We've got a rental firm that leases handling robots to wafer plants, and they want a mobile robot with an arm that carries open 300 mm wafer cassettes between machines. It parks, takes a cassette off a port, rides with two on board and sets them down elsewhere. Tenants change every few months, so it'll get knocked about and repaired on site with hand tools. Figure on 300 a year.

The cassettes are given: 300 high, 320 across the side walls, foot 200 x 270. Each wall has two 24 mm square lugs, 45 and 271 above the bottom, with a small ledge over each. The arm must handle 10 kg in its grip, on ports 0.9 m high, with the cassette's centre up to 0.6 m out from the robot's side, and cope with one standing 3 mm out of place. Wafers mustn't slide out on the way, and a power cut mustn't drop anything. Tenants have their own tools too, so the arm ends in an ISO 9409-1-50-4-M6 face. It should drive at 2 m/s, stop within 1.2 m, and take 4% ramps and 5 mm floor steps. Keep the body under 850 mm wide, turning on the spot in a 1.35 m circle, nothing above 2.1 m while driving, and 320 kg at most empty. It runs on 48 V for 8 hours and recharges itself within 2.

People walk around it, so the emergency stop needs two channels and a button on either side. Keep dirt away from the wafers. We have a normal machine-builder's shop: machining, sheet metal, welding, paint and assembly. Outside we can get castings, forgings, mouldings, extrusions, rubber, printed parts, springs, gears and circuit boards.

**Design reasoning**

**What the port asks of the arm**

A cassette on a 0.9 m port has the middle of its lugs at 1.06 m. I want to carry it upright, with the wrist above it and the jaws reaching forward. That puts the first wrist axis at about 1.29 m, so I set the shoulder axis at 1.303 m and the arm works nearly level. Link lengths of 482 and 400 mm, plus 292 mm from the wrist to the jaw pads, reach 1.17 m from the column. That is about 0.8 m beyond the robot's side.

The worst load on the shoulder is the straight, level arm. The cassette gives 98 N x 1.17 m = 115 N m, a 6 kg gripper about 60, and the links about 85 by estimate: 260 N m in all. The elbow sees about 125 N m. The first wrist joint sees 98 x 0.292 = 29 N m plus 8 from the gripper.

**Standing still under that arm**

The arm could stand at one end, with both cassettes beside each other. But 49 kg of arm, gripper and load moved 0.4 m off centre adds 190 N m to the 260, and the castors resist only about 400 N m lengthwise. So the column stands in the middle, with a nest at each end.

Two driven wheels at mid-length let the robot spin about its own centre. The largest thing that swings is the cabinet, 624 x 1050 with a 20 mm safety edge on each end, which sweeps a 1.22 m circle. Wheels 300 mm off centre would sweep about 1.75 m.

With four castors and two wheels, something must be sprung. At the foot of a 4% ramp, castors 300 mm ahead and behind lift the middle by 0.04 x 300 / 2 = 6 mm, and a fixed wheel would hang in the air. Each wheel therefore sits on a rocker with 12 mm of droop and 8 of bump. The spring has twice the wheel's lever: 7 N/mm x 40 mm x 2 = 560 N, and the drive's own weight makes it about 660 N per wheel.

That figure is a compromise. More spring gives grip but unloads the castors, which keep the robot upright. They carry 2750 - 1320 = 1430 N. With their trails turned inward they stand 230 mm from the centre line and resist 330 N m, against the arm's 260. Stiffer springs would eat that margin. The shoulder's brake slips at 424, so a power cut can lift the far castors, but tipping over takes 2750 x 0.23 = 630. At full speed the falling arm also pulls outward with 260 / 9.81 x 2.09² = 116 N at 1.3 m, which adds 150; the speed limit set below leaves 38 of it.

At friction 0.6 the wheels brake with 790 N. With two 10 kg cassettes, 300 kg going down the ramp slows at 2.2 m/s², so it needs 0.9 m from 2 m/s, plus 0.2 m of reaction. The wheel motors, 400 W through 16:1, give 19 N m rated. Climbing needs about 8 each.

**Six joints from one pattern**

A planetary gear with 3 arcminutes of play in the shoulder alone would move the jaws 1 mm at full reach, on top of the 3 mm that the cassette may be out. I use hollow strain wave reducers, with crossed roller bearings that carry the link, in three sizes. The output is the circular spline, so the ratio is 101.

At 70% efficiency the motors give 4 x 101 x 0.7 = 283 N m at base and shoulder, 141 at the elbow and 53 at each wrist. The reducers' mean limits are 280, 140 and 51. The base lifts nothing; about 26 kg m² of stretched arm reaches 120 deg/s in some 0.2 s.

Each joint holds without power by a sprung pin that drops between six points on the rotor. If it drops at speed, the star must slip or the reducer breaks. At base and shoulder, two bronze washers under a 600 N wave spring slip at 4.2 N m, or 424 N m at the output, just under the reducer's 433 peak. The smaller joints have weaker springs and slip at about their own peak.

Supply wires and a CAN pair run through a 13 mm tube on each axis and are chained from board to board, so no loop of cable hangs outside. Plugs and a set screw let a board be changed on site.

Large and small housings run to 600 and 900 a year: sand castings on one core, with the bearing and reducer seats turned. Milling from solid would mean hollowing both barrel and neck. The caps are moulded ABS. The links are drawn aluminium tube, bored at the ends to take bonded and screwed plugs.

**Holding an open cassette**

A grip by friction alone would lose the cassette if force faded. Each jaw has two acetal pads whose notches take the lugs while the ledges rest on top, so the load hangs on shape. The 3.5 mm lead-ins, with the play in the notch, take up 4 mm aside or in height.

One motor drives both jaws through a right and left hand Tr8x2 screw. Its lead angle is 5.2 degrees, below the 8.5 of friction at 0.15, so it locks itself. At a peak grip of 200 N, 220 mm from the screw that holds it, the carriage sees 44 N m of yaw; a size 15 ball guide takes 175.

On board, a level seat would let wafers creep out of the open mouth. I lean each nest 9 degrees with the mouth uphill, which holds them against 9.81 x tan 9° = 1.55 m/s² sideways even without friction. At 2 m/s that means curves no tighter than 2.6 m.

**Column, cabinet and carrier**

The column is a 190 x 6 aluminium tube. Under 260 N m it tilts 0.1 mrad, or 0.12 mm at the jaws; a 100 x 5 tube would give about 1 mm. It bolts to a 15 mm deck on a welded square-tube frame, which keeps the arm's load out of the 1.5 mm skins.

The carrier is laser-cut S235 plate, welded and painted. Its end belts are rolled sheet, its hoods vacuum-formed ABS, and its 8 mm aluminium skirts unscrew after a knock. The polyurethane treads are moulded onto turned hubs.

Battery, drives, scanner, reducers, motors and safety relay are bought. The scanner's outputs, the four safety edges and the stop buttons reach the relay on two channels. It brakes wheels and arm at once and drops both contactors after a second.

Assembly runs upward: chassis, castors and rockers, electrics and covers, then the cabinet floor on four M10 screws, frame, deck, column, skins and nests. The arm goes on joint by joint from the foot, then the gripper.

**Against the brief**

- Two cassettes, 10 kg, port height and reach: met, with 0.8 m available against 0.6. At 0.6 m the shoulder uses at most 95 + 48 + 85 = 228 of 280 N m; at full reach, 260 by estimate. Tipping a full load far from upright would use all of the first wrist's torque, so it stays near upright.
- 3 mm misplacement: to be tested. The pads take up 4 mm, which leaves only 1 mm for errors of parking and arm. Those errors, and how closely the side cameras find a port, have to be added up before release.
- Wafers staying in: met on board by the tilt within that curve limit, or 3.5 m across a 4% ramp, which software must keep. In the jaws the cassette is upright and only friction holds them. The base can swing them at about 12 m/s², too much for friction, so the arm controller must cap accelerations, at a value to be tested.
- Power cut: not yet shown, even at rest. The shoulder's brake holds 424 N m at an assumed friction of 0.25, but 254 at 0.15, under the arm's 260, and 509 at 0.3, over the reducer's peak. Friction must be measured and the springs set by it. Each joint can sink up to 0.6 degrees before its pin catches, some 22 mm in all at full reach. At full speed downward the shoulder's brake slips: 57 J against 424 - 260 N m is 20 degrees of run-on, to be tested. That drops the jaws 0.4 m, too far with people about, so a safety-rated limit in the arm controller, checked against both encoders of each joint, keeps the arm to half speed, which slows transfers. It leaves 5 degrees, and about 3 more if the pin takes 20 ms to drop while the arm falls, to be tested. It also cuts the outward pull on wafers in the jaws from 5.1 to 1.3 m/s².
- Tool face: met, with four M6 on a 50 mm circle, a 6 mm dowel hole, a 31.5 mm bore and a 63 mm register.
- 2 m/s: met, with 190 mm wheels at 201 rpm. Stopping: 1.1 m calculated going forward, to be tested on real floors. With the centre of mass about 0.55 m up, 790 N makes 430 N m, about what it takes to lift the rear castors; tipping over would take 300 x 9.81 x 0.28 = 820. In reverse, braking takes load off the wheels through their rockers and leaves about 650 N, so on the ramp the robot slows at only 1.8 m/s². From 2 m/s that would take 1.1 + 0.2 = 1.3 m. The wheel drive therefore has a safe limit of 0.3 m/s on each wheel's reverse, from which the robot stops in 0.06 m.
- Ramps: met, 6 mm of wheel travel needed against 8. Steps: to be tested. The travel suffices, but pushing two 70 mm castors up a 5 mm edge from standstill takes about 0.6 x 810 = 490 N. That is more than the motors' rated 400, though within their peak and the tyres' grip.
- Width: met, 736 mm over the side cameras. Height: met, 1.85 m with the upper arm upright. Circle: missed as drawn. The body sweeps 1.22 m, but the arm and gripper reach 0.8 m out, a 1.6 m circle. A pose that parks them within 1.35 m, clear of two cassettes, has still to be worked out.
- Mass: 280 kg by estimate, to be weighed.
- 8 hours: 48 V x 40 Ah allows 240 W on average, to be tested. Recharge: 40 A contacts allow it in just over an hour, to be tested with the charger.
- Two-channel stop, a button on either side: met, with two break contacts in each button and a button in each side of the cabinet. The arm's contact force on people is to be tested, and its speed near them set by the result: at half speed it still carries 14 J.
- Dirt: joints and caps are sealed and the fans filtered. Two ways out would remain: the hole where the wires leave the tool flange, and the openings where the jaws leave the gripper's housing. The hole is to be filled with polyurethane sealant, which isn't in the model yet, round its two wires and CAN pair, and a 4 mm rubber wiper closes each jaw opening, on a slider left unpainted. The wipers cost some grip; how much, and the particle counts, are to be tested.
- Site repair: met for the joints' boards, the skirts, the belts and the hoods. In one piece the middle hood would be caught under the cabinet, which would have to come off first. So it is sawn into two halves, each on two screws that are reached through the cabinet's floor, and they slide out sideways once the wheel arches are off. The battery is slower, since the rear belt, rear hood and charging block come off first.
- 300 a year: the processes suit it; not costed.

One weak spot can't stay: watching for people behind the robot is missed. The only safety scanner faces forward, so reversing must be slow. A second safety scanner must watch the rear, and how the charging block and the high hood make room for it has still to be worked out. The model below doesn't have it, and that holds up its release.

The cabinet overhangs the carrier's safety edges by 50 mm or more at each end, so its floor carries edges of its own, 20 mm deep to stand out past the nests and the latch. After a touch at 0.3 m/s the robot still runs 0.06 m, more than they give, so deeper edges or a slower reverse must be worked out, and the force on a leg tested.

Two more stay open. Joint range is limited by software alone, and a fault could wind up the wires, so each joint needs a hard stop or a safety-rated limit on its range. Base, shoulder and elbow at full power together would draw 48 A through a 30 A slow fuse, which won't stand that for long. At the half speed allowed it is 24 A, plus 7 for the wrists, plus the windings' losses, so the arm controller must cap the total below 30.

design.py (build123d, millimetres) builds the pieces and their assembly, and ends with product, the parts list, where each made piece names the folder of its shop programs. Part 1 of 5:

FILE: design.py
"""Cassette-handling mobile manipulator: a two-wheel carrier, a control cabinet, a six-axis arm with a two-jaw gripper, and two tilted nests."""

import math
from collections import defaultdict
from dataclasses import dataclass

from build123d import *


# ---------------------------------------------------------------- Standard sizes
WASHER_T, SMALL_WASHER_T = 2, 1  # ISO 7089: M10, M5
RIVET_NUT = (7, 12)  # M5: hole and length
SLIP = 0.015  # on the radius of a seat that takes retaining compound
DOWEL_PRESS, DOWEL_PLAY = 0.02, 0.05  # a dowel's holes: reamed under size in one piece, over size in the other
PITCH = {2.5: 0.45, 3: 0.5, 4: 0.7, 5: 0.8, 6: 1, 8: 1.25, 10: 1.5, 16: 1, 22: 1.5}
CLEAR = {2.5: 2.9, 3: 3.4, 4: 4.5, 5: 5.5, 6: 6.6, 8: 9, 10: 11}
CAP_HEAD = {2.5: 4.5, 3: 5.5, 4: 7, 5: 8.5, 6: 10, 8: 13, 10: 16}  # ISO 4762
BUTTON_HEAD = {3: 5.7, 4: 7.6, 5: 9.5, 6: 10.5, 8: 14}  # ISO 7380
SUNK_HEAD = 2.24  # ISO 10642, times the thread
COUNTERBORE = {3: 6.5, 4: 8, 5: 10, 6: 11, 8: 15}
UP, DOWN, RIGHT, LEFT, BACK, FRONT = (0, 0, 1), (0, 0, -1), (1, 0, 0), (-1, 0, 0), (0, 1, 0), (0, -1, 0)
ON = (Align.CENTER, Align.CENTER, Align.MIN)
UNDER = (Align.CENTER, Align.CENTER, Align.MAX)
HALF_TURN = Rot(0, 0, 180)


def sin(a):
    return math.sin(math.radians(a))


def cos(a):
    return math.cos(math.radians(a))


def tan(a):
    return math.tan(math.radians(a))


def grid(xs, ys):
    return [(x, y) for x in xs for y in ys]


def both(v, about=0):
    return (about - v, about + v)


def circle(r, count, start=0):
    return [(r * cos(start + 360 * k / count), r * sin(start + 360 * k / count)) for k in range(count)]


def aim(point, way):
    """A place whose z axis points along way."""
    return Plane(point, z_dir=way).location


def level(points, z, way=UP):
    return [aim((x, y, z), way) for x, y in points]


def radial(r, z, count, start=0):
    return [aim((x, y, z), (x, y, 0)) for x, y in circle(r, count, start)]


# ---------------------------------------------------------------- Carrier
BASE_W, BASE_L, GROUND_GAP = 650, 950, 25
NOSE_R, NOSE_ANGLE, NOSE_CORNER_R = 600, 29, 50  # keeps the carrier inside its 995 turning circle
BUMPER_T, BUMPER_TOP, SKIRT_END = 10, 75, 335
SIDE_T, FLOOR_T, WEB_T, BULKHEAD_T, SHELF_T = 4, 6, 6, 6, 8
SIDE_X = BASE_W / 2 - BUMPER_T  # outer face of the chassis
INNER_X = SIDE_X - SIDE_T
FLOOR_Z = GROUND_GAP + FLOOR_T
WEB_X, WEB_TAB, WEB_BEND, WEB_GAP, BULKHEAD_Y, FRAME_TOP = 106, 44, 8, 50, 200, 179
SHELF_Z, RAIL_TOP, SIDE_TOP = 100, 104, 199
SHELF_TOP = SHELF_Z + SHELF_T
POST, POST_AT, POST_HOLE = 30, grid(both(250), both(221)), 12
TRAY_T, TRAY_H, TRAY_W, TRAY_Y, TRAY_TOP = 4, 24, 580, (-300, 345), 257
HARNESS_AT, HARNESS_D, CABLE_WAY, CROSSING, BUMPER_LEAD = (180, 158), 50, (170, 143), (110, 68), (-85, 425)
BELT_T, BELT_FOOT, STRIPE_TOP, FRONT_BELT_TOP, REAR_BELT_TOP, FRONT_BELT_END = 1.5, 42, 105, 149, 203, 345
HOOD_T, FRONT_HOOD_Z, UPPER_HOOD_Z, MID_HOOD_Y, SEAM = 3, (105, 187), (200, 232), -145, 1
FRONT_HOOD_DRAFT, UPPER_HOOD_DRAFT, HOOD_EDGE_R, HOOD_PLAY = 3, 12, 14, 0.5
CREASE_Z, CREASE_STEP, CREASE_SLOPE = 148, 2.5, 35
POST_WAY, SCANNER_PLAY, LID, LID_T, DRIVER_WAY = 46, 4, (300, 265), 1, 12
ARCH_R, ARCH_T, ARCH_SCREW_ANGLES = (105, 122), 8, (35, 145)
WHEEL_BAY = (233, 106)
SKIRT_T, SKIRT_BOLTS_Y, SKIRT_BOLT_Z, SKIRT_RECESS = 8, (178, 258), 55, (20, 4)
WHEEL_R, WHEEL_W, WHEEL_X, TREAD_T = 95, 50, 270, 7
WHEEL_WEB, WHEEL_FACE, WHEEL_PILOT, WHEEL_BOLTS = 30, 47, 20, circle(26, 6)
ROCKER_X, ROCKER_T, ROCKER_ARM, PIVOT_Z, PIN_WAY = 245, 12, 150, 55, 25  # both pivots lie behind the axle
WHEEL_DROOP, WHEEL_BUMP = 12, 8  # a 5% ramp asks 7.5 each way, a 10 mm sill 5
ROCKER_MID = ROCKER_X + ROCKER_T / 2
GEARBOX_PILOT, GEARBOX_BOLTS, WHEEL_RATIO = 76, circle(47, 4, 45), 16
PIN_D, BUSH_D, BUSH_FLANGE, SLEEVE_D, SLEEVE_L, LUG_T, LUG_PLAY = 16, 22, 3, 30, 50, 8, 0.5
LUG_SPAN = SLEEVE_L / 2 + BUSH_FLANGE + LUG_PLAY
SEAT_T, SPRING_D, SPRING_WIRE, SPRING_COILS, SPRING_L, SPRING_FREE = 6, 40, 4, 8, 70, 110
BUFFER_D, BUFFER_H, TAIL_H = 30, 15, 25
TAIL_Z = both(TAIL_H / 2, FLOOR_Z + BUFFER_H + 2 * WHEEL_DROOP + TAIL_H / 2)
SPRING_TOP = TAIL_Z[1] + SEAT_T + SPRING_L
BRACKET_T, BRACKET_BOLTS = 6, grid(both(39, ROCKER_MID), [136])
CASTOR_AT, CASTOR_BOLTS, CASTOR_R, CASTOR_TRAIL, CASTOR_WELL = (250, 300), grid(both(30), both(30)), 35, 20, 62
BATTERY, BATTERY_Y, BATTERY_TRAY_T, BATTERY_BOLTS = (208, 394, 114), 67, 4, grid(both(119), (125, 165))
SHORT_PILLARS_AT = grid(both(130), both(68))  # on the webs
MID_PILLARS_AT = grid(both(130), [-120])  # the second screw of each half of the middle hood; a driver passes on either side of the cabinet's middle rail
PILLARS_AT = grid(both(140), (225, 390))  # on each shelf
UNIT_Y, UNIT_BOLTS, NOSE_UNIT_Y, NOSE_UNIT_BOLTS = 275, grid(both(100), both(35)), 400, grid(both(48), [0])
CAMERA_Y, CAMERA_BOLTS = 343, grid(both(20), [0])
WING_X, WING_Y, WING_BOLTS, POWER_BOARD_Y, POWER_BOARD = 178, 255, grid(both(25), both(35)), 345, (60, 80)
DRIVE_Y, DRIVE_BOLTS = 305, grid(both(87), [0])
POWER_PLUGS = {"relay": (-14, -24), "supply": (17, -21), "coil": (-18, -13), "computer": (19, -6), "stop": (-17, -2), "sounder": (20, 4), "reset": (-20, 8), "front edge": (19, 20), "rear edge": (-19, 22)}
PEG_D, SUPPLY_PEGS = 3, grid(both(6.2, POWER_PLUGS["supply"][0]), [-23.3])  # Mega-Fit plugs stand on two pegs
SCANNER_D, SCANNER_TOP, DOCK = 60, 240, (120, 40)
EAR_T = 3  # mounting flange of the bought units
NOSE_STOP, NOSE_BUTTONS = (18, 132), ((-11, 161), (-6.5, 161), (12.5, 161), (15, 161))  # degrees round the nose, height
NOSE_VENT, NOSE_SLOT = (-18, 140), grid((-15, -14, -13, -12, -11), [136])  # the sounder's slot is a row of holes

# ---------------------------------------------------------------- Cabinet
CABINET_W, CABINET_L, CORNER_R, PLATE_T, SKIN_T, SKIN_H = 624, 1050, 30, 15, 1.5, 420
CABINET_EDGE, EDGE_LEADS = (560, 20), ((-130, -501), (-222, 501))  # length and depth; where the leads rise between skin and frame
SKIN_Z = TRAY_TOP + PLATE_T
DECK_Z = SKIN_Z + SKIN_H
DECK_TOP = DECK_Z + PLATE_T
SEAM_Y, SKIN_GAP, SKIN_SCREW_OFF, SKIN_SCREW_Z = 246, 0.75, 20, (314, 652)
TUBE, TUBE_WALL, SEAM_POST_W, SEAM_POST_WALL = 40, 2, 80, 3
POST_X = CABINET_W / 2 - SKIN_T - TUBE / 2
RAIL_X, END_RAIL_Y, MID_RAIL_Y = POST_X - TUBE, 475, 94
TAB, TAB_T, TAB_BOLT, TAB_DOWEL, FLOOR_TABS_Y, DECK_TABS_Y = (32, 50), 6, (2, -10), (2, 13), (-460, -110, 110, 460), (-390, -165, 165, 390)  # staggered, so that a driver passes
TAB_X = RAIL_X + (TUBE + TAB[0]) / 2
DOOR, DOOR_Z, DOOR_GAP, DOOR_LIP, DOOR_SWING = (498, 362), 483, 2, 18, 101
HINGE_IN, HINGE_DEPTH, HINGE_SPREAD = 6.5, 7, {"door": 120, "hatch": 28}
SCREEN, SCREEN_AT, SCREEN_STUDS = (172, 106), (0, 567), grid(both(96), both(40))
READER, READER_AT = (40, 35), (-165, 526)
HATCH, HATCH_AT, HATCH_FIELD, HATCH_LAP = (318, 122), (0, 394), (190, 75), 10
MAGNET_STUDS = grid([HATCH[0] / 2 + 12], both(18))
CATCH, CATCH_X, CATCH_SCREWS = (26, 80), 132, grid([0], both(28))
LATCH, LATCH_AT, LATCH_SCREWS, CAM_L, CAM_T, CAM_PLAY, STRIKE_T = (30, 106), (201, 490), grid([0], both(40)), 62, 3, 0.5, 3
STOP_POCKET, STOP_AT = (107, 82), (374, 628)  # across the side, from its middle; height
SENSOR_POCKET, SENSOR_AT, POCKET_DEPTH, POCKET_EAR, POCKET_T = (108, 118), (0, 607), 35, 20, 2
SENSOR, SENSOR_OUT, SENSOR_BRACKET_T, SENSOR_BOLTS, SENSOR_FOOT_BOLTS = (48, 112, 30), 56, 4, grid([-4], both(30)), grid([40], both(30))
LIGHT, LIGHT_AT, LIGHT_STUDS = (65, 205), (-388, 581), grid(both(42), [0])
FAN_T, FAN_AT, FAN_BOLTS = 25, grid(both(110), [540]), grid(both(52.5), both(52.5))  # 120 mm fans
CONTROLLER_Y, CONTROLLER_BOLTS, DIN_Y, DIN_BOLTS = 285, grid(both(205), both(60)), -330, grid(both(170), [0])

# ---------------------------------------------------------------- Pedestal and nests
PEDESTAL_D, PEDESTAL_WALL, PEDESTAL_H, PEDESTAL_FLANGE, PEDESTAL_HEAD = 190, 6, 384, (256, 12), (196, 18)
PEDESTAL_BOLTS, PEDESTAL_BORE, PEDESTAL_WINDOW, DUCT = circle(113, 8, 22.5), 60, (75, 66), (50, 44, 2)
DUCT_SLOT, DUCT_SLOT_AT = (16, 38), (22, 332)
NEST_Y, NEST_TILT, NEST_RING, NEST_BOLTS = 370, 9, (180, 150, 41), circle(82.5, 4, 45)
NEST, NEST_T, NEST_BEND, NEST_FRONT_H, NEST_CREASE, NEST_BACK = (344, 330), 3, 4, 109, 50, (137, 215, 180)
NEST_LAMP_AT, NEST_CABLE_D = (-10, 28), 20
SEAT, SEAT_PLATE_T, SEAT_Z = (326, 320), 6, 82
WEDGE_Y, WEDGE_T, WEDGE_L, WEDGE_BOLTS_X = 100, 12, 300, (-125, 45)
CASSETTE_X, CASSETTE_FOOT, CASSETTE_W, CASSETTE_H, CASSETTE_WALL_L, CASSETTE_LUGS = 5, (200, 270, 14), 320, 300, 146, (45, 271)
GUIDE, GUIDE_FENCE, GUIDE_SEAT, GUIDE_H, GUIDE_PLAY, GUIDE_LEAD_IN = 40, 14, 6, 19, 0.5, 2.5
BACK_STOP, BACK_STOP_PLAY, BACK_STOP_LEAD_IN, SEAT_SENSOR_BOLTS = (40, 10, 110), 1.5, 15, grid([0], both(14))
BACK_STOP_AT = grid([CASSETTE_X + CASSETTE_WALL_L / 2 + BACK_STOP_PLAY + BACK_STOP[0] / 2], both((CASSETTE_W - BACK_STOP[1]) / 2))
NEST_RAIL, NEST_RAIL_SCREWS, NEST_RAIL_BOLTS = (20, 312, 12), (-145, 0, 145), both(100)


# ---------------------------------------------------------------- Arm
@dataclass(frozen=True)
class Driver:
    """A joint's circuit board."""

    name: str
    r: float
    flat: float  # the leads pass here
    pad_r: float  # machined pad of the housing under it
    phase: float  # diameter of the motor's leads
    pins: float  # and their pitch in the plug
    plugs: dict
    props: tuple = ()  # pillars beside the plugs
    bridge: tuple = ()  # screws of the heat bridge
    pegs: tuple = ()  # of the motor's plug


WRIST_DRIVER = Driver("Servo board", 38, 30, 33, 1.9, 3.96, {"neck": (9.5, 25), "tube": (24, 14), "tube CAN": (25, -1), "neck CAN": (-9.5, 28), "motor": (0, -30.5), "brake": (-23, 13), "encoder": (-11, 19)})
LARGE_DRIVER = Driver("Large servo board", 52, 44, 46, 2.6, 5.7, {"tube": (28.5, 16.5), "neck": (15, 33), "wrists": (38.5, 22), "tube CAN": (33, 0), "neck CAN": (2, 42), "motor": (0, -41.5), "brake": (-35, 20), "encoder": (-11, 19)},
                      ((28, 32),), tuple(grid(both(26), [-27])), tuple(grid(both(10.9), [-43.8])))


@dataclass(frozen=True)
class Size:
    """A joint size. z runs along the axis toward the cap, from where the neck's axis (x) crosses it."""

    name: str
    r: float  # barrel
    front: float  # to the face that the reducer closes
    band: float  # width of the band over the coupling
    skirt_wall: float
    seam: float  # height of the cap's seam on the axis
    top: float  # and of the cap
    cap_screws: tuple  # count, first angle
    reducer: tuple  # outside radius, length, radius of the output bearing and of the flexspline
    bolt: int  # thread of the reducer's screws
    case_bolts: tuple  # radius, length
    out_bolts: tuple  # radius, length
    coupling: tuple  # thread and length of the radial screws
    stator: tuple  # outside radius, bore radius, length
    hub_r: float  # seat of the magnet ring
    torque: tuple  # the reducer's limits for mean and for peak torque, N m
    speed: int
    driver: Driver
    brake_spring: int  # newtons; the star slips at about the reducer's peak torque

    @property
    def neck(self):
        return self.r + 1

    @property
    def shield(self):
        return self.reducer[1] - self.front

    @property
    def web(self):
        return self.shield + SHIELD_T + self.stator[2] + 2 * MOTOR_GAP + JOINT_WEB_T

    @property
    def spigot(self):
        return self.r - BAND_T - self.skirt_wall

    @property
    def skirt(self):
        return self.band - GLIDE_T - GLIDE_GAP

    @property
    def band_bore(self):
        return round((1 - BAND_STRETCH) * (self.r - BAND_T), 1)

    @property
    def out(self):
        return self.front + self.band


LARGE = Size("Large", 74.5, 86, 14, 5, 53, 79, (4, 45), (71, 42, 60, 41), 5, (66, 50), (50, 16), (5, 16), (57.5, 38, 28), 23.5, (280, 433), 120, LARGE_DRIVER, 600)
MEDIUM = Size("Medium", 59, 68, 12, 4, 42, 64, (3, 60), (55, 34, 46, 32), 4, (51, 40), (38.5, 12), (4, 12), (45, 30, 20), 19, (140, 204), 180, LARGE_DRIVER, 290)
SMALL = Size("Small", 45, 62, 12, 4, 33, 54, (3, 60), (40, 27, 33, 22), 3, (37, 35), (27, 12), (4, 12), (32.5, 22.5, 20), 15, (51, 70), 180, WRIST_DRIVER, 100)
JOINT_RATIO = 101  # 100:1 gear set with the flexspline held
CASE_SCREWS, OUTPUT_SCREWS, COUPLING_SCREWS = 12, 16, 8  # the first two as on hollow strain wave units of sizes 17 to 32
BAND_T, BAND_PROUD, BAND_STRETCH, GLIDE_T, GLIDE_GAP, HEAD_SINK, PILOT_PLAY = 2, 0.5, 0.021, 1, 0.2, 0.3, 0.03
SEAM_TILT, CAP_TILT, CAP_T, CAP_DRAFT, CAP_ROUND, CAP_BOSS_IN, CAP_BOSS_R, CAP_GRIP = 18, 10, 2.5, 1, 0.2, 7, 4.5, 5
GASKET_T, GASKET_GAP = 1, 0.8
CAST_WALL, NECK_WAIST, NECK_RIM, PAD_H = 4.5, 3, 13, 1
SHIELD_T, MOTOR_GAP, JOINT_WEB_T, OUTPUT_PROUD, PILOT_L = 4, 1, 9, 1.5, 3
BEARING, BEARING_LIP, BEARING_END_ROOM = (25, 37, 7), 2, 0.3  # 6805
SHAFT_BORE, SHAFT_TAIL_D, SHAFT_FLAT, WAVE_IN = 19, 24, 1, 4
OUTPUT_SEAL, SHIELD_SEAL, SEAL_LAND = (22, 28, 4), (25, 32, 4), 7  # shaft seals at both ends of the reducer's grease
WIRE_TUBE, WIRE_TUBE_SEAT, WIRE_BUSH = (17, 13), 16, (11, 1.5)
STAR_UP, STAR_T, STAR_R, FRICTION_WASHER, BRAKE_SPRING_H, CIRCLIP, PIN_STROKE = 3, 2.5, (16, 20), (31, 1), 2, (22.9, 1.2), 4  # DIN 471 size 24
STAR_Z = STAR_UP + FRICTION_WASHER[1]
CIRCLIP_Z = STAR_Z + STAR_T + FRICTION_WASHER[1] + BRAKE_SPRING_H
RING_H, BOARD_UP, BOARD_T, BOARD_BORE, BOARD_POSTS = 5, 18, 1.6, 20, circle(29, 3, 90)
HEAT_BRIDGE, HEAT_PAD = (60, 12, BOARD_UP), (43, 12, 1)
ENCODER_D, ENCODER_UP, ENCODER_H, HEAD_T, HEAD_BOLTS, SET_SCREW_ANGLE = 30, 2, 5.5, 4, circle(11.5, 2, 120), -10
SOLENOID_ANGLE, SOLENOID_BOLTS, GUIDE_LEG, GUIDE_T, SADDLE_ANGLE, SADDLE_R, SADDLE = 150, grid([27.5], both(9)), 12, 2, 30, 18.5, (3, 9.4, 8)
MOTOR_LEAD_ANGLE, BRAKE_LEAD, BUS_WIRE, WRIST_WIRE, CAN_PAIR = 350, 36, 3.2, 2.2, 2.2  # PTFE: 4 mm2, 1.5 mm2, a twisted pair
FOOT_D, FOOT_RIM, FOOT_H, FOOT_GRIP, FOOT_BOLTS, FOOT_DOWELS = 190, 19, 82, 12, circle(85, 4, 45), circle(85, 2)  # four M8 on a 170 circle
FOOT_Z = DECK_TOP + PEDESTAL_FLANGE[1] + PEDESTAL_H + PEDESTAL_HEAD[1]
UPPER_ARM, FOREARM, TOOL_FLANGE_L = 482, 400, 38
UPPER_TUBE_R, FORE_TUBE_R, ARM_TUBE_WALL, PLUG_L, BOND = 55, 45, 4, 24, 0.05
PLUG_WALL, PLUG_GAP = 3.5, 0.06  # the tubes' ends are bored to this wall
CONE_L, UPPER_COLLAR_L, FORE_COLLAR_L = 50, 24, 18
ELBOW_CROOK, ELBOW_END_R, ELBOW_RUN, ELBOW_WALL = 8, 47, 8, 5
ELBOW_X, ELBOW_DROP = ELBOW_CROOK + MEDIUM.r, ELBOW_CROOK + ELBOW_END_R + 1
UPPER_TUBE_L = UPPER_ARM - LARGE.neck - CONE_L - MEDIUM.neck - UPPER_COLLAR_L
FORE_TUBE_L = FOREARM - ELBOW_X - ELBOW_RUN - SMALL.neck - FORE_COLLAR_L
LEAN, TOOL_PITCH = 3.5, 5
UPPER_CLAMP = (UPPER_TUBE_R, 28, 135, 15)  # tube radius, width, reach and radius of the hose eye
FORE_CLAMP = (FORE_TUBE_R, 36, 92, 27)
UPPER_CLAMPS_AT, FORE_CLAMP_AT, CLAMP_T, CLAMP_LUG, CLAMP_SLIT = (163, 360), 232, 7, 18, 1
TOOL_BOLTS, TOOL_DOWEL, TOOL_PILOT, TOOL_REGISTER = circle(25, 4, 45), (25, 0), (31.5, 6.2), (63, 6.5)  # ISO 9409-1-50-4-M6
TOOL_CABLE_X = 20

# ---------------------------------------------------------------- Gripper: from the flange's face, the jaws pointing to -x
HANGER_T, HANGER_W, HANGER_DROP, HANGER_FOOT, HANGER_BOLTS_Y = 12, 76, 58, 104, both(44)
HANGER_PILOT_PLAY = 0.1  # on the diameter, as the dowel beside it has none
GRIP_BACK = TOOL_FLANGE_L + SMALL.out - SMALL.r - 2  # it turns clear of the second wrist
YOKE_T, YOKE_X, YOKE_W, YOKE_BOLTS = 12, (-HANGER_T, GRIP_BACK), 256, grid((-3, 56), both(75))
GRIP_X, GRIP_W, GRIP_H, GRIP_FRONT, GRIP_WALL, GRIP_ROOF, GRIP_COVER_T = (-14, GRIP_BACK), 270, 64, 7, 4, 8, 2
GRIP_TOP = -HANGER_DROP - YOKE_T
GRIP_COVER_BOLTS = grid((GRIP_X[0] + 4.5, GRIP_X[1] - 6), both(GRIP_W / 2 - 6))
# Size 15 ball guide: 175 N m in yaw and pitch and 160 in roll, against 44, 5 and 10 from a jaw at peak grip and full load.
GUIDE_X, GUIDE_RAIL, GUIDE_RAIL_BOLTS, CARRIAGE, CARRIAGE_BOLTS = 16, (15, 13), (-100, -60, -20, 20, 60, 100), (34, 64.4, 24), grid(both(13), both(13))
SLIDER_W, SLIDER_H, SLIDER_Y, SLIDER_LUG, JAW_BOLTS_X = 38, 24, (65, 224), 12, both(8, GUIDE_X)
SLIDER_CHANNEL, CARRIAGE_PLAY, SLIDER_RECESS, JAW_DOWELS_Z, BAR_DOWELS_Z = 1.5, 0.12, 5, both(8), both(9)
WIPER_RIM, WIPER_T = 10, 4
JAW_Z = GRIP_TOP - GRIP_ROOF - CARRIAGE[2] - SLIDER_H / 2 + SLIDER_CHANNEL
SCREW_X, SCREW_D, SCREW_LEAD, NUT_D, NUT_FLANGE, JAW_MOTOR, JAW_MOTOR_BOLTS = 40, 8, 2, 14, 4, 40, grid((-9, 15), both(16))
JAW_OPEN, JAW_CLOSE = 5, 38
CARRIAGE_Y = GRIP_W / 2 - GRIP_WALL - JAW_OPEN - CARRIAGE[1] / 2
JAW_T, JAW_H, JAW_X, JAW_HEAD, JAW_BOSS_H, JAW_WINDOWS = 10, 35, (-193, 56), (72, 56), 48, ((-150, 24), (-104, 30), (-58, 36), (-18, 24))
BAR_X, BAR_W, BAR_DEPTH, BAR_L, BAR_BOLTS_Z = -180, 20, 12, 250, both(20)
BLOCK, BLOCK_Z, BLOCK_NOTCH, BLOCK_LEAD_IN = (62, 24, 18), (CASSETTE_LUGS[1] - CASSETTE_LUGS[0]) / 2, (26, 6), 3.5
MODULE, MODULE_AT, MODULE_BOLTS, GRIP_CABLE_AT = (56, 130, 10), (37, -58), grid([-8], (-56, 30)), (52, -45)


# ---------------------------------------------------------------- Sketches and holes
def outline(points, plane=Plane.XY):
    """A face through corners (u, v) or (u, v, r): r rounds the corner, a negative r chamfers it."""
    if sum(a[0] * b[1] - b[0] * a[1] for a, b in zip(points, [*points[1:], points[0]])) < 0:
        points = points[::-1]
    corners = []
    for before, here, after in zip([points[-1], *points[:-1]], points, [*points[1:], points[0]]):
        p, r = Vector(here[:2]), here[2] if len(here) > 2 else 0
        a, b = (Vector(before[:2]) - p).normalized(), (Vector(after[:2]) - p).normalized()
        half = a.get_angle(b) / 2
        leg = r / tan(half) if r > 0 else -r
        corners.append((p + a * leg, p + (a + b).normalized() * (r / sin(half) - r) if r > 0 else None, p + b * leg))
    edges = []
    for (start, middle, end), following in zip(corners, [*corners[1:], corners[0]]):
        if middle is not None:
            edges.append(Edge.make_three_point_arc(start, middle, end))
        elif (end - start).length > 1e-6:
            edges.append(Edge.make_line(start, end))
        if (following[0] - end).length > 1e-6:
            edges.append(Edge.make_line(end, following[0]))
    return plane * Face(Wire(edges))


def section(points):
    """Half of a turned piece: corners (radius, z)."""
    return outline(points, Plane.XZ)


def mirrored(half):
    """A profile that is symmetric about z: corners (x, z) of one half."""
    return outline(half + [(-x, z) for x, z in half[::-1]], Plane.XZ)


def ring(inner, outer, z0, z1, edge=0):
    return section([(inner, z0, -edge if inner else 0), (outer, z0, -edge), (outer, z1, -edge), (inner, z1, -edge if inner else 0)])


def oblong(u, v, r=0, plane=Plane.XY):
    """A rectangle from u[0] to u[1] and v[0] to v[1]."""
    return outline([(u[0], v[0], r), (u[1], v[0], r), (u[1], v[1], r), (u[0], v[1], r)], plane)


def window(size, at=(0, 0), r=0, plane=Plane.XY, play=0):
    return oblong(both(size[0] / 2 + play, at[0]), both(size[1] / 2 + play, at[1]), r, plane)


def strip(points, t, plane=Plane.XY):
    """Bent sheet seen on edge: its middle line runs through the points, whose third number is the inside radius."""
    sides = {1: [], -1: []}
    for k, here in enumerate(points):
        p = Vector(here[:2])
        ways = [(Vector(b[:2]) - Vector(a[:2])).normalized() for a, b in zip(points[max(k - 1, 0) : k + 1], points[max(k - 1, 0) + 1 : k + 2])]
        a, b = ways[0], ways[-1]
        left = Vector(-a.Y - b.Y, a.X + b.X) / (1 + a.dot(b)) * (t / 2)
        for side, row in sides.items():
            q = p + left * side
            row.append((q.X, q.Y, (here[2] + (t if a.cross(b).Z * side < 0 else 0)) if len(ways) > 1 else 0))
    return outline(sides[1] + sides[-1][::-1], plane)


HOLE_TABLE = []  # (kind, place, diameter, depth) of the holes drawn so far, as a drawing would list them


def holes(places, d, depth, kind="plain"):
    HOLE_TABLE.extend((kind, place, d, depth) for place in places)
    with Locations(*places):
        Cylinder(d / 2, depth, align=UNDER, mode=Mode.SUBTRACT)


def core_d(m):
    return {2.5: 2.05, 8: 6.8}.get(m, m - PITCH[m])


def threaded(places, m, depth):
    """Threads right through a wall."""
    holes(places, m, depth, "through thread")


def tapped(places, m, depth):
    """Blind threads, with the core hole three pitches deeper."""
    holes(places, m, depth, "blind thread")
    holes(places, core_d(m), depth + 3 * PITCH[m], "core")


def counterbored(places, m, depth, recess):
    holes(places, CLEAR[m], depth, "drilled")
    holes(places, COUNTERBORE[m], recess, "counterbore")


def countersunk(places, m, depth, sink=0):
    holes(places, CLEAR[m], depth, "drilled")
    mouth = SUNK_HEAD * m / 2 + sink
    HOLE_TABLE.extend(("countersink", place, 2 * mouth, 0) for place in places)
    with Locations(*sunk(places, -1)):
        Cone(m / 2, mouth + 1, mouth + 1 - m / 2, align=UNDER, mode=Mode.SUBTRACT)


def shifted(points, by):
    return [(x + by[0], y + by[1]) for x, y in points]


def sunk(places, depth):
    return [place * Pos(0, 0, -depth) for place in places]


# ---------------------------------------------------------------- Carrier: chassis
def nose(inset, way=1):
    """The three corners of one end of the carrier's outline, inset from the bumper."""
    x = BASE_W / 2 - inset
    apex = BASE_L / 2 - inset + (NOSE_R - inset) * (1 / cos(NOSE_ANGLE) - 1)
    y = apex - x * tan(NOSE_ANGLE)
    return [(way * x, way * y, NOSE_CORNER_R - inset), (0, way * apex, NOSE_R - inset), (-way * x, way * y, NOSE_CORNER_R - inset)]


def end_outline(inset, start, plane=Plane.XY):
    x = BASE_W / 2 - inset
    return outline([(x, start), *nose(inset), (-x, start)], plane)


def end_strip(inset, t, start, z):
    """Sheet wrapped round one end, its outer face inset from the bumper."""
    x = BASE_W / 2 - inset - t / 2
    return strip([(x, start), *[(u, v, r - t / 2) for u, v, r in nose(inset + t / 2)], (-x, start)], t, Plane.XY.offset(z))


def make_chassis_floor():
    inset = BUMPER_T + SIDE_T
    with BuildPart() as floor:
        extrude(outline(nose(inset) + nose(inset, -1)), FLOOR_T)
        for side in (1, -1):
            extrude(oblong((side * WHEEL_BAY[0], side * BASE_W), both(WHEEL_BAY[1]), 10), FLOOR_T, mode=Mode.SUBTRACT)
            extrude([oblong((side * (CASTOR_AT[0] - CASTOR_WELL), side * BASE_W), both(CASTOR_WELL, y), CASTOR_WELL - 1) for y in both(CASTOR_AT[1])], FLOOR_T, mode=Mode.SUBTRACT)
        extrude([window((76, 76), (0, -CAMERA_Y), 10), oblong(both(WEB_X - 16), both(BULKHEAD_Y - 16), 20)], FLOOR_T, mode=Mode.SUBTRACT)
        threaded(level(grid(both(ROCKER_MID), [-ROCKER_ARM]), FLOOR_T), 8, FLOOR_T)
    return floor.part


def make_battery_tray():
    """Level with the rear shelf, over which the battery slides out."""
    with BuildPart() as tray:
        extrude(oblong(both(WEB_X), both(BULKHEAD_Y), 2), -BATTERY_TRAY_T)
    return tray.part


def make_battery_web():
    """Wall of the battery bay. Its two tabs carry the hoods; the wheel motor drops in between them."""
    height, mid = FRAME_TOP - FLOOR_Z, WEB_T / 2
    with BuildPart() as web:
        extrude(strip([(mid, 0), (mid, height - mid, WEB_BEND), (WEB_TAB, height - mid)], WEB_T, Plane.XZ), BULKHEAD_Y, both=True)
        extrude(oblong(both(WEB_GAP), (height - 24, height + 20), 8, Plane.YZ), WEB_TAB, mode=Mode.SUBTRACT)
        extrude([window((70, 40), (y, CROSSING[1] - FLOOR_Z), 12, Plane.YZ) for y in both(CROSSING[0])], WEB_T, mode=Mode.SUBTRACT)
        pillars = SHORT_PILLARS_AT + MID_PILLARS_AT + [(-x, -y) for x, y in MID_PILLARS_AT]  # one web serves both sides
        threaded(level([(x - WEB_X, y) for x, y in pillars if x > 0], height), 5, WEB_T)
    return web.part


def make_bulkhead():
    """The front one takes the spring brackets, the rear one the battery's ears; the notch passes the battery."""
    height, shoulder, sill = FRAME_TOP - FLOOR_Z, RAIL_TOP - FLOOR_Z, SHELF_TOP - FLOOR_Z
    half = [(INNER_X, 0, 0), (INNER_X, shoulder, 0), (INNER_X - 16, height, 6), (WEB_X, height, 0), (WEB_X, sill, 1.5)]
    with BuildPart() as wall:
        extrude(outline(half + [(-x, y, r) for x, y, r in half[::-1]]), BULKHEAD_T)
        for x in both(CABLE_WAY[0]):
            extrude(window((50, 44), (x, CABLE_WAY[1] - FLOOR_Z), 10), BULKHEAD_T, mode=Mode.SUBTRACT)
        threaded(level([(side * x, z - FLOOR_Z) for x, z in BRACKET_BOLTS for side in (1, -1)] + shifted(BATTERY_BOLTS, (0, -FLOOR_Z)), BULKHEAD_T), 6, BULKHEAD_T)
    return wall.part


def make_castor_shelf():
    castors = [p for x in both(CASTOR_AT[0]) for p in shifted(CASTOR_BOLTS, (x, CASTOR_AT[1]))]
    with BuildPart() as shelf:
        extrude(end_outline(BUMPER_T + SIDE_T, BULKHEAD_Y + BULKHEAD_T), SHELF_T)
        holes(level(castors, SHELF_T), CLEAR[8], SHELF_T)
        threaded(level(PILLARS_AT + shifted(UNIT_BOLTS, (0, UNIT_Y)) + shifted(NOSE_UNIT_BOLTS, (0, NOSE_UNIT_Y)) + [(-WING_X, DRIVE_Y + y) for y, _ in DRIVE_BOLTS], SHELF_T), 5, SHELF_T)
        holes(level(shifted(CAMERA_BOLTS, (0, CAMERA_Y)), SHELF_T), CLEAR[4], SHELF_T)
        threaded(level(shifted(WING_BOLTS, (WING_X, POWER_BOARD_Y)), SHELF_T), 3, SHELF_T)
        threaded(level(shifted(WING_BOLTS[::3], (WING_X, WING_Y)), SHELF_T), 4, SHELF_T)
        holes(level([(0, CAMERA_Y), BUMPER_LEAD], SHELF_T), 14, SHELF_T)
    return shelf.part


def arch_screws():
    r = sum(ARCH_R) / 2
    return [(r * cos(a), WHEEL_R + r * sin(a)) for a in ARCH_SCREW_ANGLES]


def make_side_plate(rear):
    """One side of the chassis, before or behind the wheel bay; drawn with the distance from the axle as x and the height as y."""
    if rear:
        top = [(SKIRT_END, SIDE_TOP), (40, SIDE_TOP)]
    else:
        top = [(SKIRT_END, RAIL_TOP), (-MID_HOOD_Y, RAIL_TOP), (-MID_HOOD_Y, SIDE_TOP), (40, SIDE_TOP)]
    with BuildPart() as plate:
        extrude(outline([(40, WHEEL_R), (ARCH_R[0], WHEEL_R), (ARCH_R[0], GROUND_GAP), (SKIRT_END, GROUND_GAP), *top]), SIDE_T)
        holes(level([(0, WHEEL_R)], SIDE_T), 2 * ARCH_R[0], SIDE_T)
        holes(level(grid(SKIRT_BOLTS_Y, [SKIRT_BOLT_Z]), SIDE_T), RIVET_NUT[0], SIDE_T, "drilled")
        threaded(level(arch_screws()[:1], SIDE_T), 4, SIDE_T)
        if rear:  # the reamer and then the pivot pin pass here; the skirt covers it
            holes(level([(ROCKER_ARM, PIVOT_Z)], SIDE_T), PIN_WAY, SIDE_T)
    return plate.part


def bumper_lead():
    """Where the safety edge's lead passes the nose rail."""
    r, x = NOSE_R - BUMPER_T, BUMPER_LEAD[0]
    y = math.sqrt(r**2 - x**2)
    return aim((x, BASE_L / 2 - NOSE_R + y, (BUMPER_TOP - GROUND_GAP) / 2), (x, y, 0))


def make_nose_rail():
    with BuildPart() as rail:
        extrude(end_strip(BUMPER_T, SIDE_T, SKIRT_END, 0), RAIL_TOP - GROUND_GAP)
        holes([bumper_lead()], 10, SIDE_T + 1)
    return rail.part


def make_chassis_post():
    height = TRAY_TOP - TRAY_T - SHELF_TOP
    with BuildPart() as post:
        Box(POST, POST, height, align=ON)
        tapped(level([(0, 0)], height), 10, 25)
    return post.part


def make_top_tray():
    """The carrier's top interface, folded down on all four sides."""
    mid, relief = TRAY_T / 2, 2 * TRAY_T + 2
    x, (y0, y1) = TRAY_W / 2, TRAY_Y
    with BuildPart() as tray:
        extrude(strip([(mid - x, -TRAY_H), (mid - x, -mid, TRAY_T), (x - mid, -mid, TRAY_T), (x - mid, -TRAY_H)], TRAY_T, Plane.XZ.offset(relief - y1)), y1 - y0 - 2 * relief)
        extrude(strip([(y0 + mid, -TRAY_H), (y0 + mid, -mid, TRAY_T), (y1 - mid, -mid, TRAY_T), (y1 - mid, -TRAY_H)], TRAY_T, Plane.YZ), x - relief, both=True)
        holes(level(POST_AT, 0), POST_HOLE, TRAY_T)
        holes(level(SHORT_PILLARS_AT + MID_PILLARS_AT, 0), DRIVER_WAY, TRAY_T)
        holes(level([HARNESS_AT], 0), HARNESS_D, TRAY_T)
    return tray.part


# ---------------------------------------------------------------- Carrier: wheel drives
def make_pivot_lug():
    """Drawn from the pivot, with the bulkhead at -x."""
    back, foot = ROCKER_ARM - BULKHEAD_Y, FLOOR_Z - PIVOT_Z
    with BuildPart() as lug:
        extrude(outline([(back, foot), (24, foot), (24, 22, 20), (back, 22)]), LUG_T)
        holes(level([(0, 0)], LUG_T), PIN_D, LUG_T, "reamed")
    return lug.part


def make_rocker():
    """Drawn from the axle: the pivot at -x, the sprung tail at +x. Turned over, it serves the other side."""
    low, high = (z - WHEEL_R for z in TAIL_Z)
    tip, heel, pivot = ROCKER_ARM + 24, -ROCKER_ARM - 24, PIVOT_Z - WHEEL_R
    with BuildPart() as rocker:
        extrude(outline([(heel, pivot - 22, 20), (-60, -52, 40), (55, -52, 30), (100, low, 30), (tip, low, 6), (tip, high, 6), (90, high, 20), (45, 58, 40), (-45, 58, 40), (heel, pivot + 18, 24)]), ROCKER_T)
        holes(level([(0, 0)], ROCKER_T), GEARBOX_PILOT + 0.4, ROCKER_T)
        holes(level(GEARBOX_BOLTS, ROCKER_T), CLEAR[6], ROCKER_T)
        holes(level([(-ROCKER_ARM, pivot)], ROCKER_T), SLEEVE_D + 0.4, ROCKER_T)
    return rocker.part


def make_rocker_sleeve():
    with BuildPart() as sleeve:
        revolve(ring(BUSH_D / 2, SLEEVE_D / 2, -SLEEVE_L / 2, SLEEVE_L / 2, 0.5))
        holes(level([(0, 0)], SLEEVE_L / 2), BUSH_D, SLEEVE_L, "reamed")
    return sleeve.part


def make_pivot_pin():
    r, grip = PIN_D / 2 - 0.02, 2 * (LUG_SPAN + LUG_T) + 0.3
    with BuildPart() as pin:  # groove for a DIN 6799 size 12 clip
        revolve(section([(0, -5), (11, -5, -0.5), (11, 0), (r, 0), (r, grip), (6, grip), (6, grip + 1.35), (r, grip + 1.35), (r, grip + 6, -1), (0, grip + 6)]))
    return pin.part


def make_spring_seat():
    """Its spigot locates the spring, and its stem meets the bump stop."""
    top, rim, spigot = SEAT_T + SPRING_L - BUFFER_H - 2 * WHEEL_BUMP, SPRING_D / 2 + 1, SPRING_D / 2 - SPRING_WIRE - 1
    with BuildPart() as seat:
        revolve(section([(0, 0), (rim, 0, -0.5), (rim, SEAT_T, -0.5), (spigot, SEAT_T), (spigot, SEAT_T + 5, -1), (10, SEAT_T + 5), (10, top, -1), (0, top)]))
    return seat.part


def make_rocker_spring():
    """7 N/mm; its wheel bears 660 N on a level floor, and still 450 N at the foot of a 5% ramp."""
    with BuildPart() as spring:
        revolve(ring(SPRING_D / 2 - SPRING_WIRE, SPRING_D / 2, 0, SPRING_L))
    return spring.part


def make_spring_bracket():
    """Drawn from the top of the spring."""
    back, mid = BULKHEAD_Y - ROCKER_ARM, BRACKET_T / 2
    with BuildPart() as bracket:
        extrude(strip([(-24, mid), (back - mid, mid, 8), (back - mid, -50)], BRACKET_T, Plane.YZ), 51, both=True)
        threaded(level([(0, 0)], BRACKET_T), 8, BRACKET_T)
        holes([aim((x - ROCKER_MID, back - BRACKET_T, z - SPRING_TOP), FRONT) for x, z in BRACKET_BOLTS], CLEAR[6], BRACKET_T)
    return bracket.part


def make_wheel_hub():
    rim = WHEEL_R - TREAD_T
    with BuildPart() as hub:
        revolve(section([(WHEEL_PILOT / 2, WHEEL_WEB, -0.5), (rim - 10, WHEEL_WEB, 4), (rim - 10, 0, -1), (rim, 0, -0.5), (rim, WHEEL_W, -0.5), (48, WHEEL_W), (40, WHEEL_FACE), (WHEEL_PILOT / 2, WHEEL_FACE, -0.5)]))
        counterbored(level(WHEEL_BOLTS, WHEEL_FACE), 8, WHEEL_FACE - WHEEL_WEB, 8)
    return hub.part


def make_tread():
    with BuildPart() as tread:
        revolve(section([(WHEEL_R - TREAD_T, 0.5), (WHEEL_R, 0.5, 4), (WHEEL_R, WHEEL_W - 0.5, 4), (WHEEL_R - TREAD_T, WHEEL_W - 0.5)]))
    return tread.part


# ---------------------------------------------------------------- Carrier: covers
def hood_form(kind, wall=0.0, below=0.0, beyond=0.0):
    """The solid under a hood's outer face, or with wall under its inner one; it may reach below the rim and beyond the open end."""
    (z0, z1), draft = (FRONT_HOOD_Z, FRONT_HOOD_DRAFT) if kind == "front" else (UPPER_HOOD_Z, UPPER_HOOD_DRAFT)
    inset = BUMPER_T + HOOD_PLAY * (kind != "front") + wall / cos(draft) - below * tan(draft)
    plane, x = Plane.XY.offset(-below), BASE_W / 2 - inset
    with BuildPart() as form:
        if kind == "middle":
            y = -MID_HOOD_Y - inset + BUMPER_T
            foot = outline([(x, -100, 40), (x, y, 40 - inset), (-x, y, 40 - inset), (-x, -100, 40)], plane)
        else:
            foot = outline([(x, -100, 40), *nose(inset), (-x, -100, 40)], plane)
        extrude(Pos(0, -CREASE_STEP * (kind == "front")) * foot, z1 - z0 - wall + below, taper=draft)
        fillet(form.faces().sort_by(Axis.Z)[-1].edges(), HOOD_EDGE_R - wall)
        if kind == "front":  # the nose steps back at a crease, which runs out in the corners
            lower = extrude(foot, CREASE_Z - z0 + below - wall * tan(CREASE_SLOPE / 2), taper=draft, mode=Mode.PRIVATE)
            add(lower)
            extrude(lower.faces().sort_by(Axis.Z)[-1], 2 * CREASE_STEP, taper=CREASE_SLOPE)
        split(bisect_by=Plane.XZ.offset(beyond - (SEAM - MID_HOOD_Y if kind == "front" else SEAM / 2)), keep=Keep.BOTTOM)
    return form.part


def on_nose(angle, z):
    """A place on the front hood's face, in the hood's own frame."""
    r = NOSE_R - BUMPER_T - (z - FRONT_HOOD_Z[0]) * tan(FRONT_HOOD_DRAFT)
    way = (-sin(angle) * cos(FRONT_HOOD_DRAFT), cos(angle) * cos(FRONT_HOOD_DRAFT), sin(FRONT_HOOD_DRAFT))
    return aim((-r * sin(angle), BASE_L / 2 - NOSE_R + r * cos(angle) - CREASE_STEP * (z > CREASE_Z), z - FRONT_HOOD_Z[0]), way)


def hood_slots(kind):
    """They let a hood slide off past the posts, and the scanner or the harness, while the cabinet stays on."""
    start, r = (-MID_HOOD_Y if kind == "front" else 0) - 2 * POST_WAY, POST_WAY / 2
    slots = [oblong(both(r, x), (start, y + r), r - 1) for x, y in POST_AT[1::2]]
    if kind == "front":
        r = (SCANNER_D + SCANNER_PLAY) / 2
        return [*slots, oblong(both(r), (start, NOSE_UNIT_Y + r), r - 1)]
    return [*slots, oblong((HARNESS_AT[0] - HARNESS_D / 2, POST_AT[-1][0] + 10), (start, HARNESS_AT[1] + HARNESS_D / 2), 15)]


def make_hood_lid():
    """Lies on the pillars under the front hood and closes the scanner's slot."""
    r = (SCANNER_D + SCANNER_PLAY) / 2
    with BuildPart() as lid:
        extrude(oblong(both(LID[0] / 2), (-MID_HOOD_Y, LID[1] - MID_HOOD_Y), 6), LID_T)
        extrude(oblong(both(r), (NOSE_UNIT_Y - r, BASE_L), r - 1), LID_T, mode=Mode.SUBTRACT)
        holes(level(PILLARS_AT, LID_T), CLEAR[5], LID_T)
    return lid.part


def make_hood(kind, half=0):
    """Drawn with its closed end toward +y and its rim on z = 0. The middle one is sawn in two, so that it slides out sideways under the cabinet."""
    top = FRONT_HOOD_Z[1] - FRONT_HOOD_Z[0] if kind == "front" else UPPER_HOOD_Z[1] - UPPER_HOOD_Z[0]
    with BuildPart() as hood:
        add(hood_form(kind))
        add(hood_form(kind, HOOD_T, 1, 1), mode=Mode.SUBTRACT)
        holes(level(hood_screws(kind), top), CLEAR[5], HOOD_T)
        if kind != "middle":
            extrude([Pos(0, 0, top - HOOD_T) * slot for slot in hood_slots(kind)], HOOD_T, mode=Mode.SUBTRACT)
        if kind == "front":
            holes([on_nose(*NOSE_STOP)], 22.5, HOOD_T + 1)
            holes([on_nose(*at) for at in NOSE_BUTTONS], 16.5, HOOD_T + 1)
            holes([on_nose(*at) for at in [NOSE_VENT, *NOSE_SLOT]], 8, HOOD_T + 1)
        if half:
            split(bisect_by=Plane.YZ.offset(half * SEAM / 2), keep=Keep.TOP if half > 0 else Keep.BOTTOM)
    return hood.part


def hood_screws(kind):
    on_webs = SHORT_PILLARS_AT[1::2]
    return {"front": PILLARS_AT, "middle": on_webs + [(-x, -y) for x, y in MID_PILLARS_AT], "rear": on_webs + PILLARS_AT[1::2]}[kind]


def make_belt(rear):
    """The orange cover round one end. Its feet are clamped behind the skirts."""
    top = REAR_BELT_TOP if rear else FRONT_BELT_TOP
    across = Plane.YZ.offset(-BASE_W / 2)
    with BuildPart() as belt:
        extrude(end_strip(BUMPER_T - BELT_T, BELT_T, 40, BELT_FOOT), top - BELT_FOOT)
        extrude(oblong((SKIRT_END - 1, BASE_L), (0, BUMPER_TOP + 0.5), 0, across), BASE_W, mode=Mode.SUBTRACT)
        extrude(oblong((0, ARCH_R[1] + 0.5), (0, WHEEL_R), 0, across), BASE_W, mode=Mode.SUBTRACT)
        holes([aim((BASE_W / 2, 0, WHEEL_R), RIGHT)], 2 * ARCH_R[1] + 1, BASE_W)
        holes([aim((BASE_W / 2, y, SKIRT_BOLT_Z), RIGHT) for y in SKIRT_BOLTS_Y], 8, BASE_W)
        if rear:
            extrude(window(DOCK, (0, SHELF_TOP + DOCK[1] / 2), 0, Plane.XZ, 2), -BASE_L, mode=Mode.SUBTRACT)  # charging contacts
        else:
            extrude(oblong((FRONT_BELT_END, BASE_L), (STRIPE_TOP, top + 1), 0, across), BASE_W, mode=Mode.SUBTRACT)
    return belt.part


def make_wheel_arch():
    with BuildPart() as arch:
        with Locations((0, WHEEL_R)):
            Cylinder(ARCH_R[1], ARCH_T, align=ON)
        holes(level([(0, WHEEL_R)], ARCH_T), 2 * ARCH_R[0], ARCH_T)
        split(bisect_by=Plane.XZ.offset(-BUMPER_TOP - 1), keep=Keep.BOTTOM)
        countersunk(level(arch_screws(), ARCH_T), 4, ARCH_T)
    return arch.part


def make_skirt():
    middle = sum(SKIRT_BOLTS_Y) / 2
    bolts = level([(y - middle, SKIRT_BOLT_Z) for y in SKIRT_BOLTS_Y], SKIRT_T)
    with BuildPart() as skirt:
        extrude(oblong(both(SKIRT_END - 1 - middle), (GROUND_GAP, BUMPER_TOP), 3), SKIRT_T)
        holes(bolts, CLEAR[5], SKIRT_T)
        holes(bolts, *SKIRT_RECESS, "counterbore")
    return skirt.part


# ---------------------------------------------------------------- Cabinet
# Panels are drawn as seen from outside: x to the right, y the height over the floor, z outward.
FRONT_FACE = Plane((0, -CABINET_L / 2, 0), x_dir=RIGHT, z_dir=FRONT)
SIDE_FACE = Plane((-CABINET_W / 2, 0, 0), x_dir=FRONT, z_dir=LEFT)


def tab_places(stations):
    """The frame's tabs stand outside its rails."""
    return [turn * Pos(TAB_X, y) for turn in (Location(), HALF_TURN) for y in stations]


def in_tabs(stations, at):
    return [tuple((tab * Pos(*at)).position)[:2] for tab in tab_places(stations)]


def tab_dowels(stations):
    """Two on one side locate the frame."""
    return in_tabs(stations, TAB_DOWEL)[: len(stations) : len(stations) - 1]


def pocket_studs(size):
    return grid(both(size[0] / 2 + POCKET_EAR - 7), [0])


def on_face(face, points, z=0):
    return [face.location * Pos(x, y, z) for x, y in points]


def make_cabinet_floor():
    with BuildPart() as floor:
        extrude(window((CABINET_W, CABINET_L), r=CORNER_R), PLATE_T)
        for x in both(120):
            extrude(window((160, 160), (x, 0), 20), PLATE_T, mode=Mode.SUBTRACT)
        extrude(window((400, 140), (0, -205), 20), PLATE_T, mode=Mode.SUBTRACT)
        for x, y in EDGE_LEADS:
            extrude(oblong(both(5, x), (y - math.copysign(5, y), 2 * y)), PLATE_T, mode=Mode.SUBTRACT)
        holes(level([HARNESS_AT], PLATE_T), HARNESS_D, PLATE_T)
        holes(level(POST_AT, PLATE_T), POST_HOLE, PLATE_T, "drilled")
        holes(level(PILLARS_AT[1::2] + MID_PILLARS_AT, PLATE_T), DRIVER_WAY, PLATE_T, "drilled")
        threaded(level(in_tabs(FLOOR_TABS_Y, TAB_BOLT), PLATE_T), 8, PLATE_T)
        holes(level(tab_dowels(FLOOR_TABS_Y), PLATE_T), 6 - DOWEL_PRESS, 11, "reamed")
        threaded(level(shifted(CONTROLLER_BOLTS, (0, CONTROLLER_Y)) + shifted(DIN_BOLTS, (0, DIN_Y)), PLATE_T), 5, PLATE_T)
    return floor.part


def make_deck():
    nests = grid([0], both(NEST_Y))
    with BuildPart() as deck:
        extrude(window((CABINET_W, CABINET_L), r=CORNER_R), PLATE_T)
        holes(level([(0, 0)], PLATE_T), 2 * PEDESTAL_BORE, PLATE_T)
        holes(level(nests, PLATE_T), NEST_CABLE_D, PLATE_T)
        threaded(level(PEDESTAL_BOLTS, PLATE_T), 10, PLATE_T)
        threaded(level([p for at in nests for p in shifted(NEST_BOLTS, at)], PLATE_T), 6, PLATE_T)
        tapped(level(in_tabs(DECK_TABS_Y, TAB_BOLT), 0, DOWN), 6, 9.5)
        holes(level(tab_dowels(DECK_TABS_Y), 0, DOWN), 6 - DOWEL_PRESS, 11, "reamed")
    return deck.part


def box_tube(w, wall, length):
    """Stock steel tube, TUBE by w, standing on z = 0."""
    extrude(window((TUBE, w), r=2 * wall), length)
    extrude(window((TUBE, w), r=wall, play=-wall), length, mode=Mode.SUBTRACT)

def make_side_rail(bottom):
    length = 2 * END_RAIL_Y + TUBE
    with BuildPart() as rail:
        box_tube(TUBE, TUBE_WALL, length)
        if bottom:  # these drop over the heads of the four screws that hold the cabinet on the carrier
            holes([aim((0, TUBE / 2, length / 2 + y), BACK) for _, y in POST_AT[:2]], 25, TUBE)
    return rail.part


def make_floor_tab():
    with BuildPart() as tab:
        extrude(window(TAB, r=2), TAB_T)
        holes(level([TAB_BOLT], TAB_T), CLEAR[8], TAB_T, "drilled")
        holes(level([TAB_DOWEL], TAB_T), 6.2, TAB_T, "drilled")
    return tab.part


def make_deck_tab():
    with BuildPart() as tab:
        extrude(window(TAB, r=2), -TAB_T)
        holes(level([TAB_BOLT], 0), CLEAR[6], TAB_T, "drilled")
        holes(level([TAB_DOWEL], 0), 6.2, TAB_T, "drilled")
    return tab.part


def make_frame_tube(length):
    with BuildPart() as tube:
        box_tube(TUBE, TUBE_WALL, length)
    return tube.part


def seam_nuts():
    return [aim((-TUBE / 2, y, z - SKIN_Z), LEFT) for y, z in grid(both(SKIN_SCREW_OFF), SKIN_SCREW_Z)]


def make_seam_post():
    with BuildPart() as post:
        box_tube(SEAM_POST_W, SEAM_POST_WALL, SKIN_H)
        holes(seam_nuts(), RIVET_NUT[0], SEAM_POST_WALL, "drilled")
    return post.part


def make_side_skin():
    with BuildPart() as skin:
        extrude(oblong(both(SEAM_Y - SKIN_GAP), (SKIN_Z + SKIN_GAP, DECK_Z - SKIN_GAP), 1), -SKIN_T)
        extrude(window(SENSOR_POCKET, SENSOR_AT, 3), -SKIN_T, mode=Mode.SUBTRACT)
        holes(level(grid(both(SEAM_Y - SKIN_SCREW_OFF), SKIN_SCREW_Z), 0), CLEAR[5], SKIN_T)
        holes(level(shifted(pocket_studs(SENSOR_POCKET), SENSOR_AT), 0), 4, SKIN_T)
    return skin.part


def make_end_skin(front):
    """Wraps round two corners; drawn in the cabinet's frame, at the door's end."""
    x, y, r = (CABINET_W - SKIN_T) / 2, (SKIN_T - CABINET_L) / 2, CORNER_R - SKIN_T
    far_face = Plane(HALF_TURN * SIDE_FACE.location)  # its stop button and light are placed as the near side's after a half turn
    seam = grid([SEAM_Y + SKIN_SCREW_OFF], SKIN_SCREW_Z)
    with BuildPart() as skin:
        extrude(strip([(-x, -SEAM_Y - SKIN_GAP), (-x, y, r), (x, y, r), (x, -SEAM_Y - SKIN_GAP)], SKIN_T, Plane.XY.offset(SKIN_Z + SKIN_GAP)), SKIN_H - 2 * SKIN_GAP)
        extrude(window(STOP_POCKET, STOP_AT, 3, SIDE_FACE), -SKIN_T, mode=Mode.SUBTRACT)
        extrude(window(LIGHT, LIGHT_AT, 6, far_face, 0.3), -SKIN_T, mode=Mode.SUBTRACT)
        holes(on_face(SIDE_FACE, seam) + on_face(far_face, [(-u, v) for u, v in seam]), CLEAR[5], SKIN_T)
        holes(on_face(SIDE_FACE, shifted(pocket_studs(STOP_POCKET), STOP_AT)) + on_face(far_face, shifted(LIGHT_STUDS, LIGHT_AT)), 4, SKIN_T)
        if front:
            extrude(window(DOOR, (0, DOOR_Z), 3, FRONT_FACE), -SKIN_T, mode=Mode.SUBTRACT)
        else:  # fan outlets, and inlet slots below them
            slots = [((2 * math.sqrt(56**2 - v**2), 7), (u, w + v)) for u, w in FAN_AT for v in range(-48, 49, 12)] + [((110, 7), at) for at in grid((-130, 0, 130), range(325, 370, 12))]
            extrude([window(size, at, 3, FRONT_FACE) for size, at in slots], -SKIN_T, mode=Mode.SUBTRACT)
            holes(on_face(FRONT_FACE, [p for at in FAN_AT for p in shifted(FAN_BOLTS, at)]), CLEAR[4], SKIN_T)
    return skin.part


def leaf(opening, z):
    """Sheet that fills an opening at the height z, with a lip folded in along its top and its bottom."""
    x, y, mid = opening[0] / 2 - DOOR_GAP, opening[1] / 2 - DOOR_GAP - SKIN_T / 2, SKIN_T / 2
    extrude(strip([(z - y, -DOOR_LIP), (z - y, -mid, SKIN_T), (z + y, -mid, SKIN_T), (z + y, -DOOR_LIP)], SKIN_T, Plane.YZ), x, both=True)


def make_door():
    with BuildPart() as door:
        leaf(DOOR, DOOR_Z)
        extrude([window(SCREEN, SCREEN_AT, 2, play=0.3), window(HATCH, HATCH_AT, 3)], -SKIN_T, mode=Mode.SUBTRACT)
        holes(level(shifted(SCREEN_STUDS, SCREEN_AT) + shifted(MAGNET_STUDS, HATCH_AT), 0), 4, SKIN_T)
        holes(level([READER_AT, LATCH_AT], 0), 22.5, SKIN_T)
        holes(level(shifted(LATCH_SCREWS, LATCH_AT), 0), CLEAR[4], SKIN_T)
    return door.part


def make_door_strike():
    """The door shuts against its front, the latch cam turns behind it."""
    with BuildPart() as strike:
        extrude(strip([(60, -STRIKE_T / 2), (-60, -STRIKE_T / 2, STRIKE_T), (-60, -25)], STRIKE_T, Plane.YZ), 18, both=True)
    return strike.part


def make_latch_cam():
    with BuildPart() as cam:
        extrude(oblong((-10, CAM_L), both(10), 6), -CAM_T)
        extrude(window((8.2, 8.2)), -CAM_T, mode=Mode.SUBTRACT)
    return cam.part


def make_hatch():
    """A flap in the door, through which a hand reaches the fuses and the network switch."""
    with BuildPart() as hatch:
        leaf(HATCH, 0)
        extrude(window(HATCH_FIELD, r=8), -SKIN_T, mode=Mode.SUBTRACT)
        holes(level(shifted(CATCH_SCREWS, (CATCH_X, 0)), 0), CLEAR[4], SKIN_T)
    return hatch.part


def make_hatch_field():
    """Spot welded behind the flap's window."""
    with BuildPart() as field:
        extrude(window(HATCH_FIELD, r=8, play=HATCH_LAP), -SKIN_T)
    return field.part
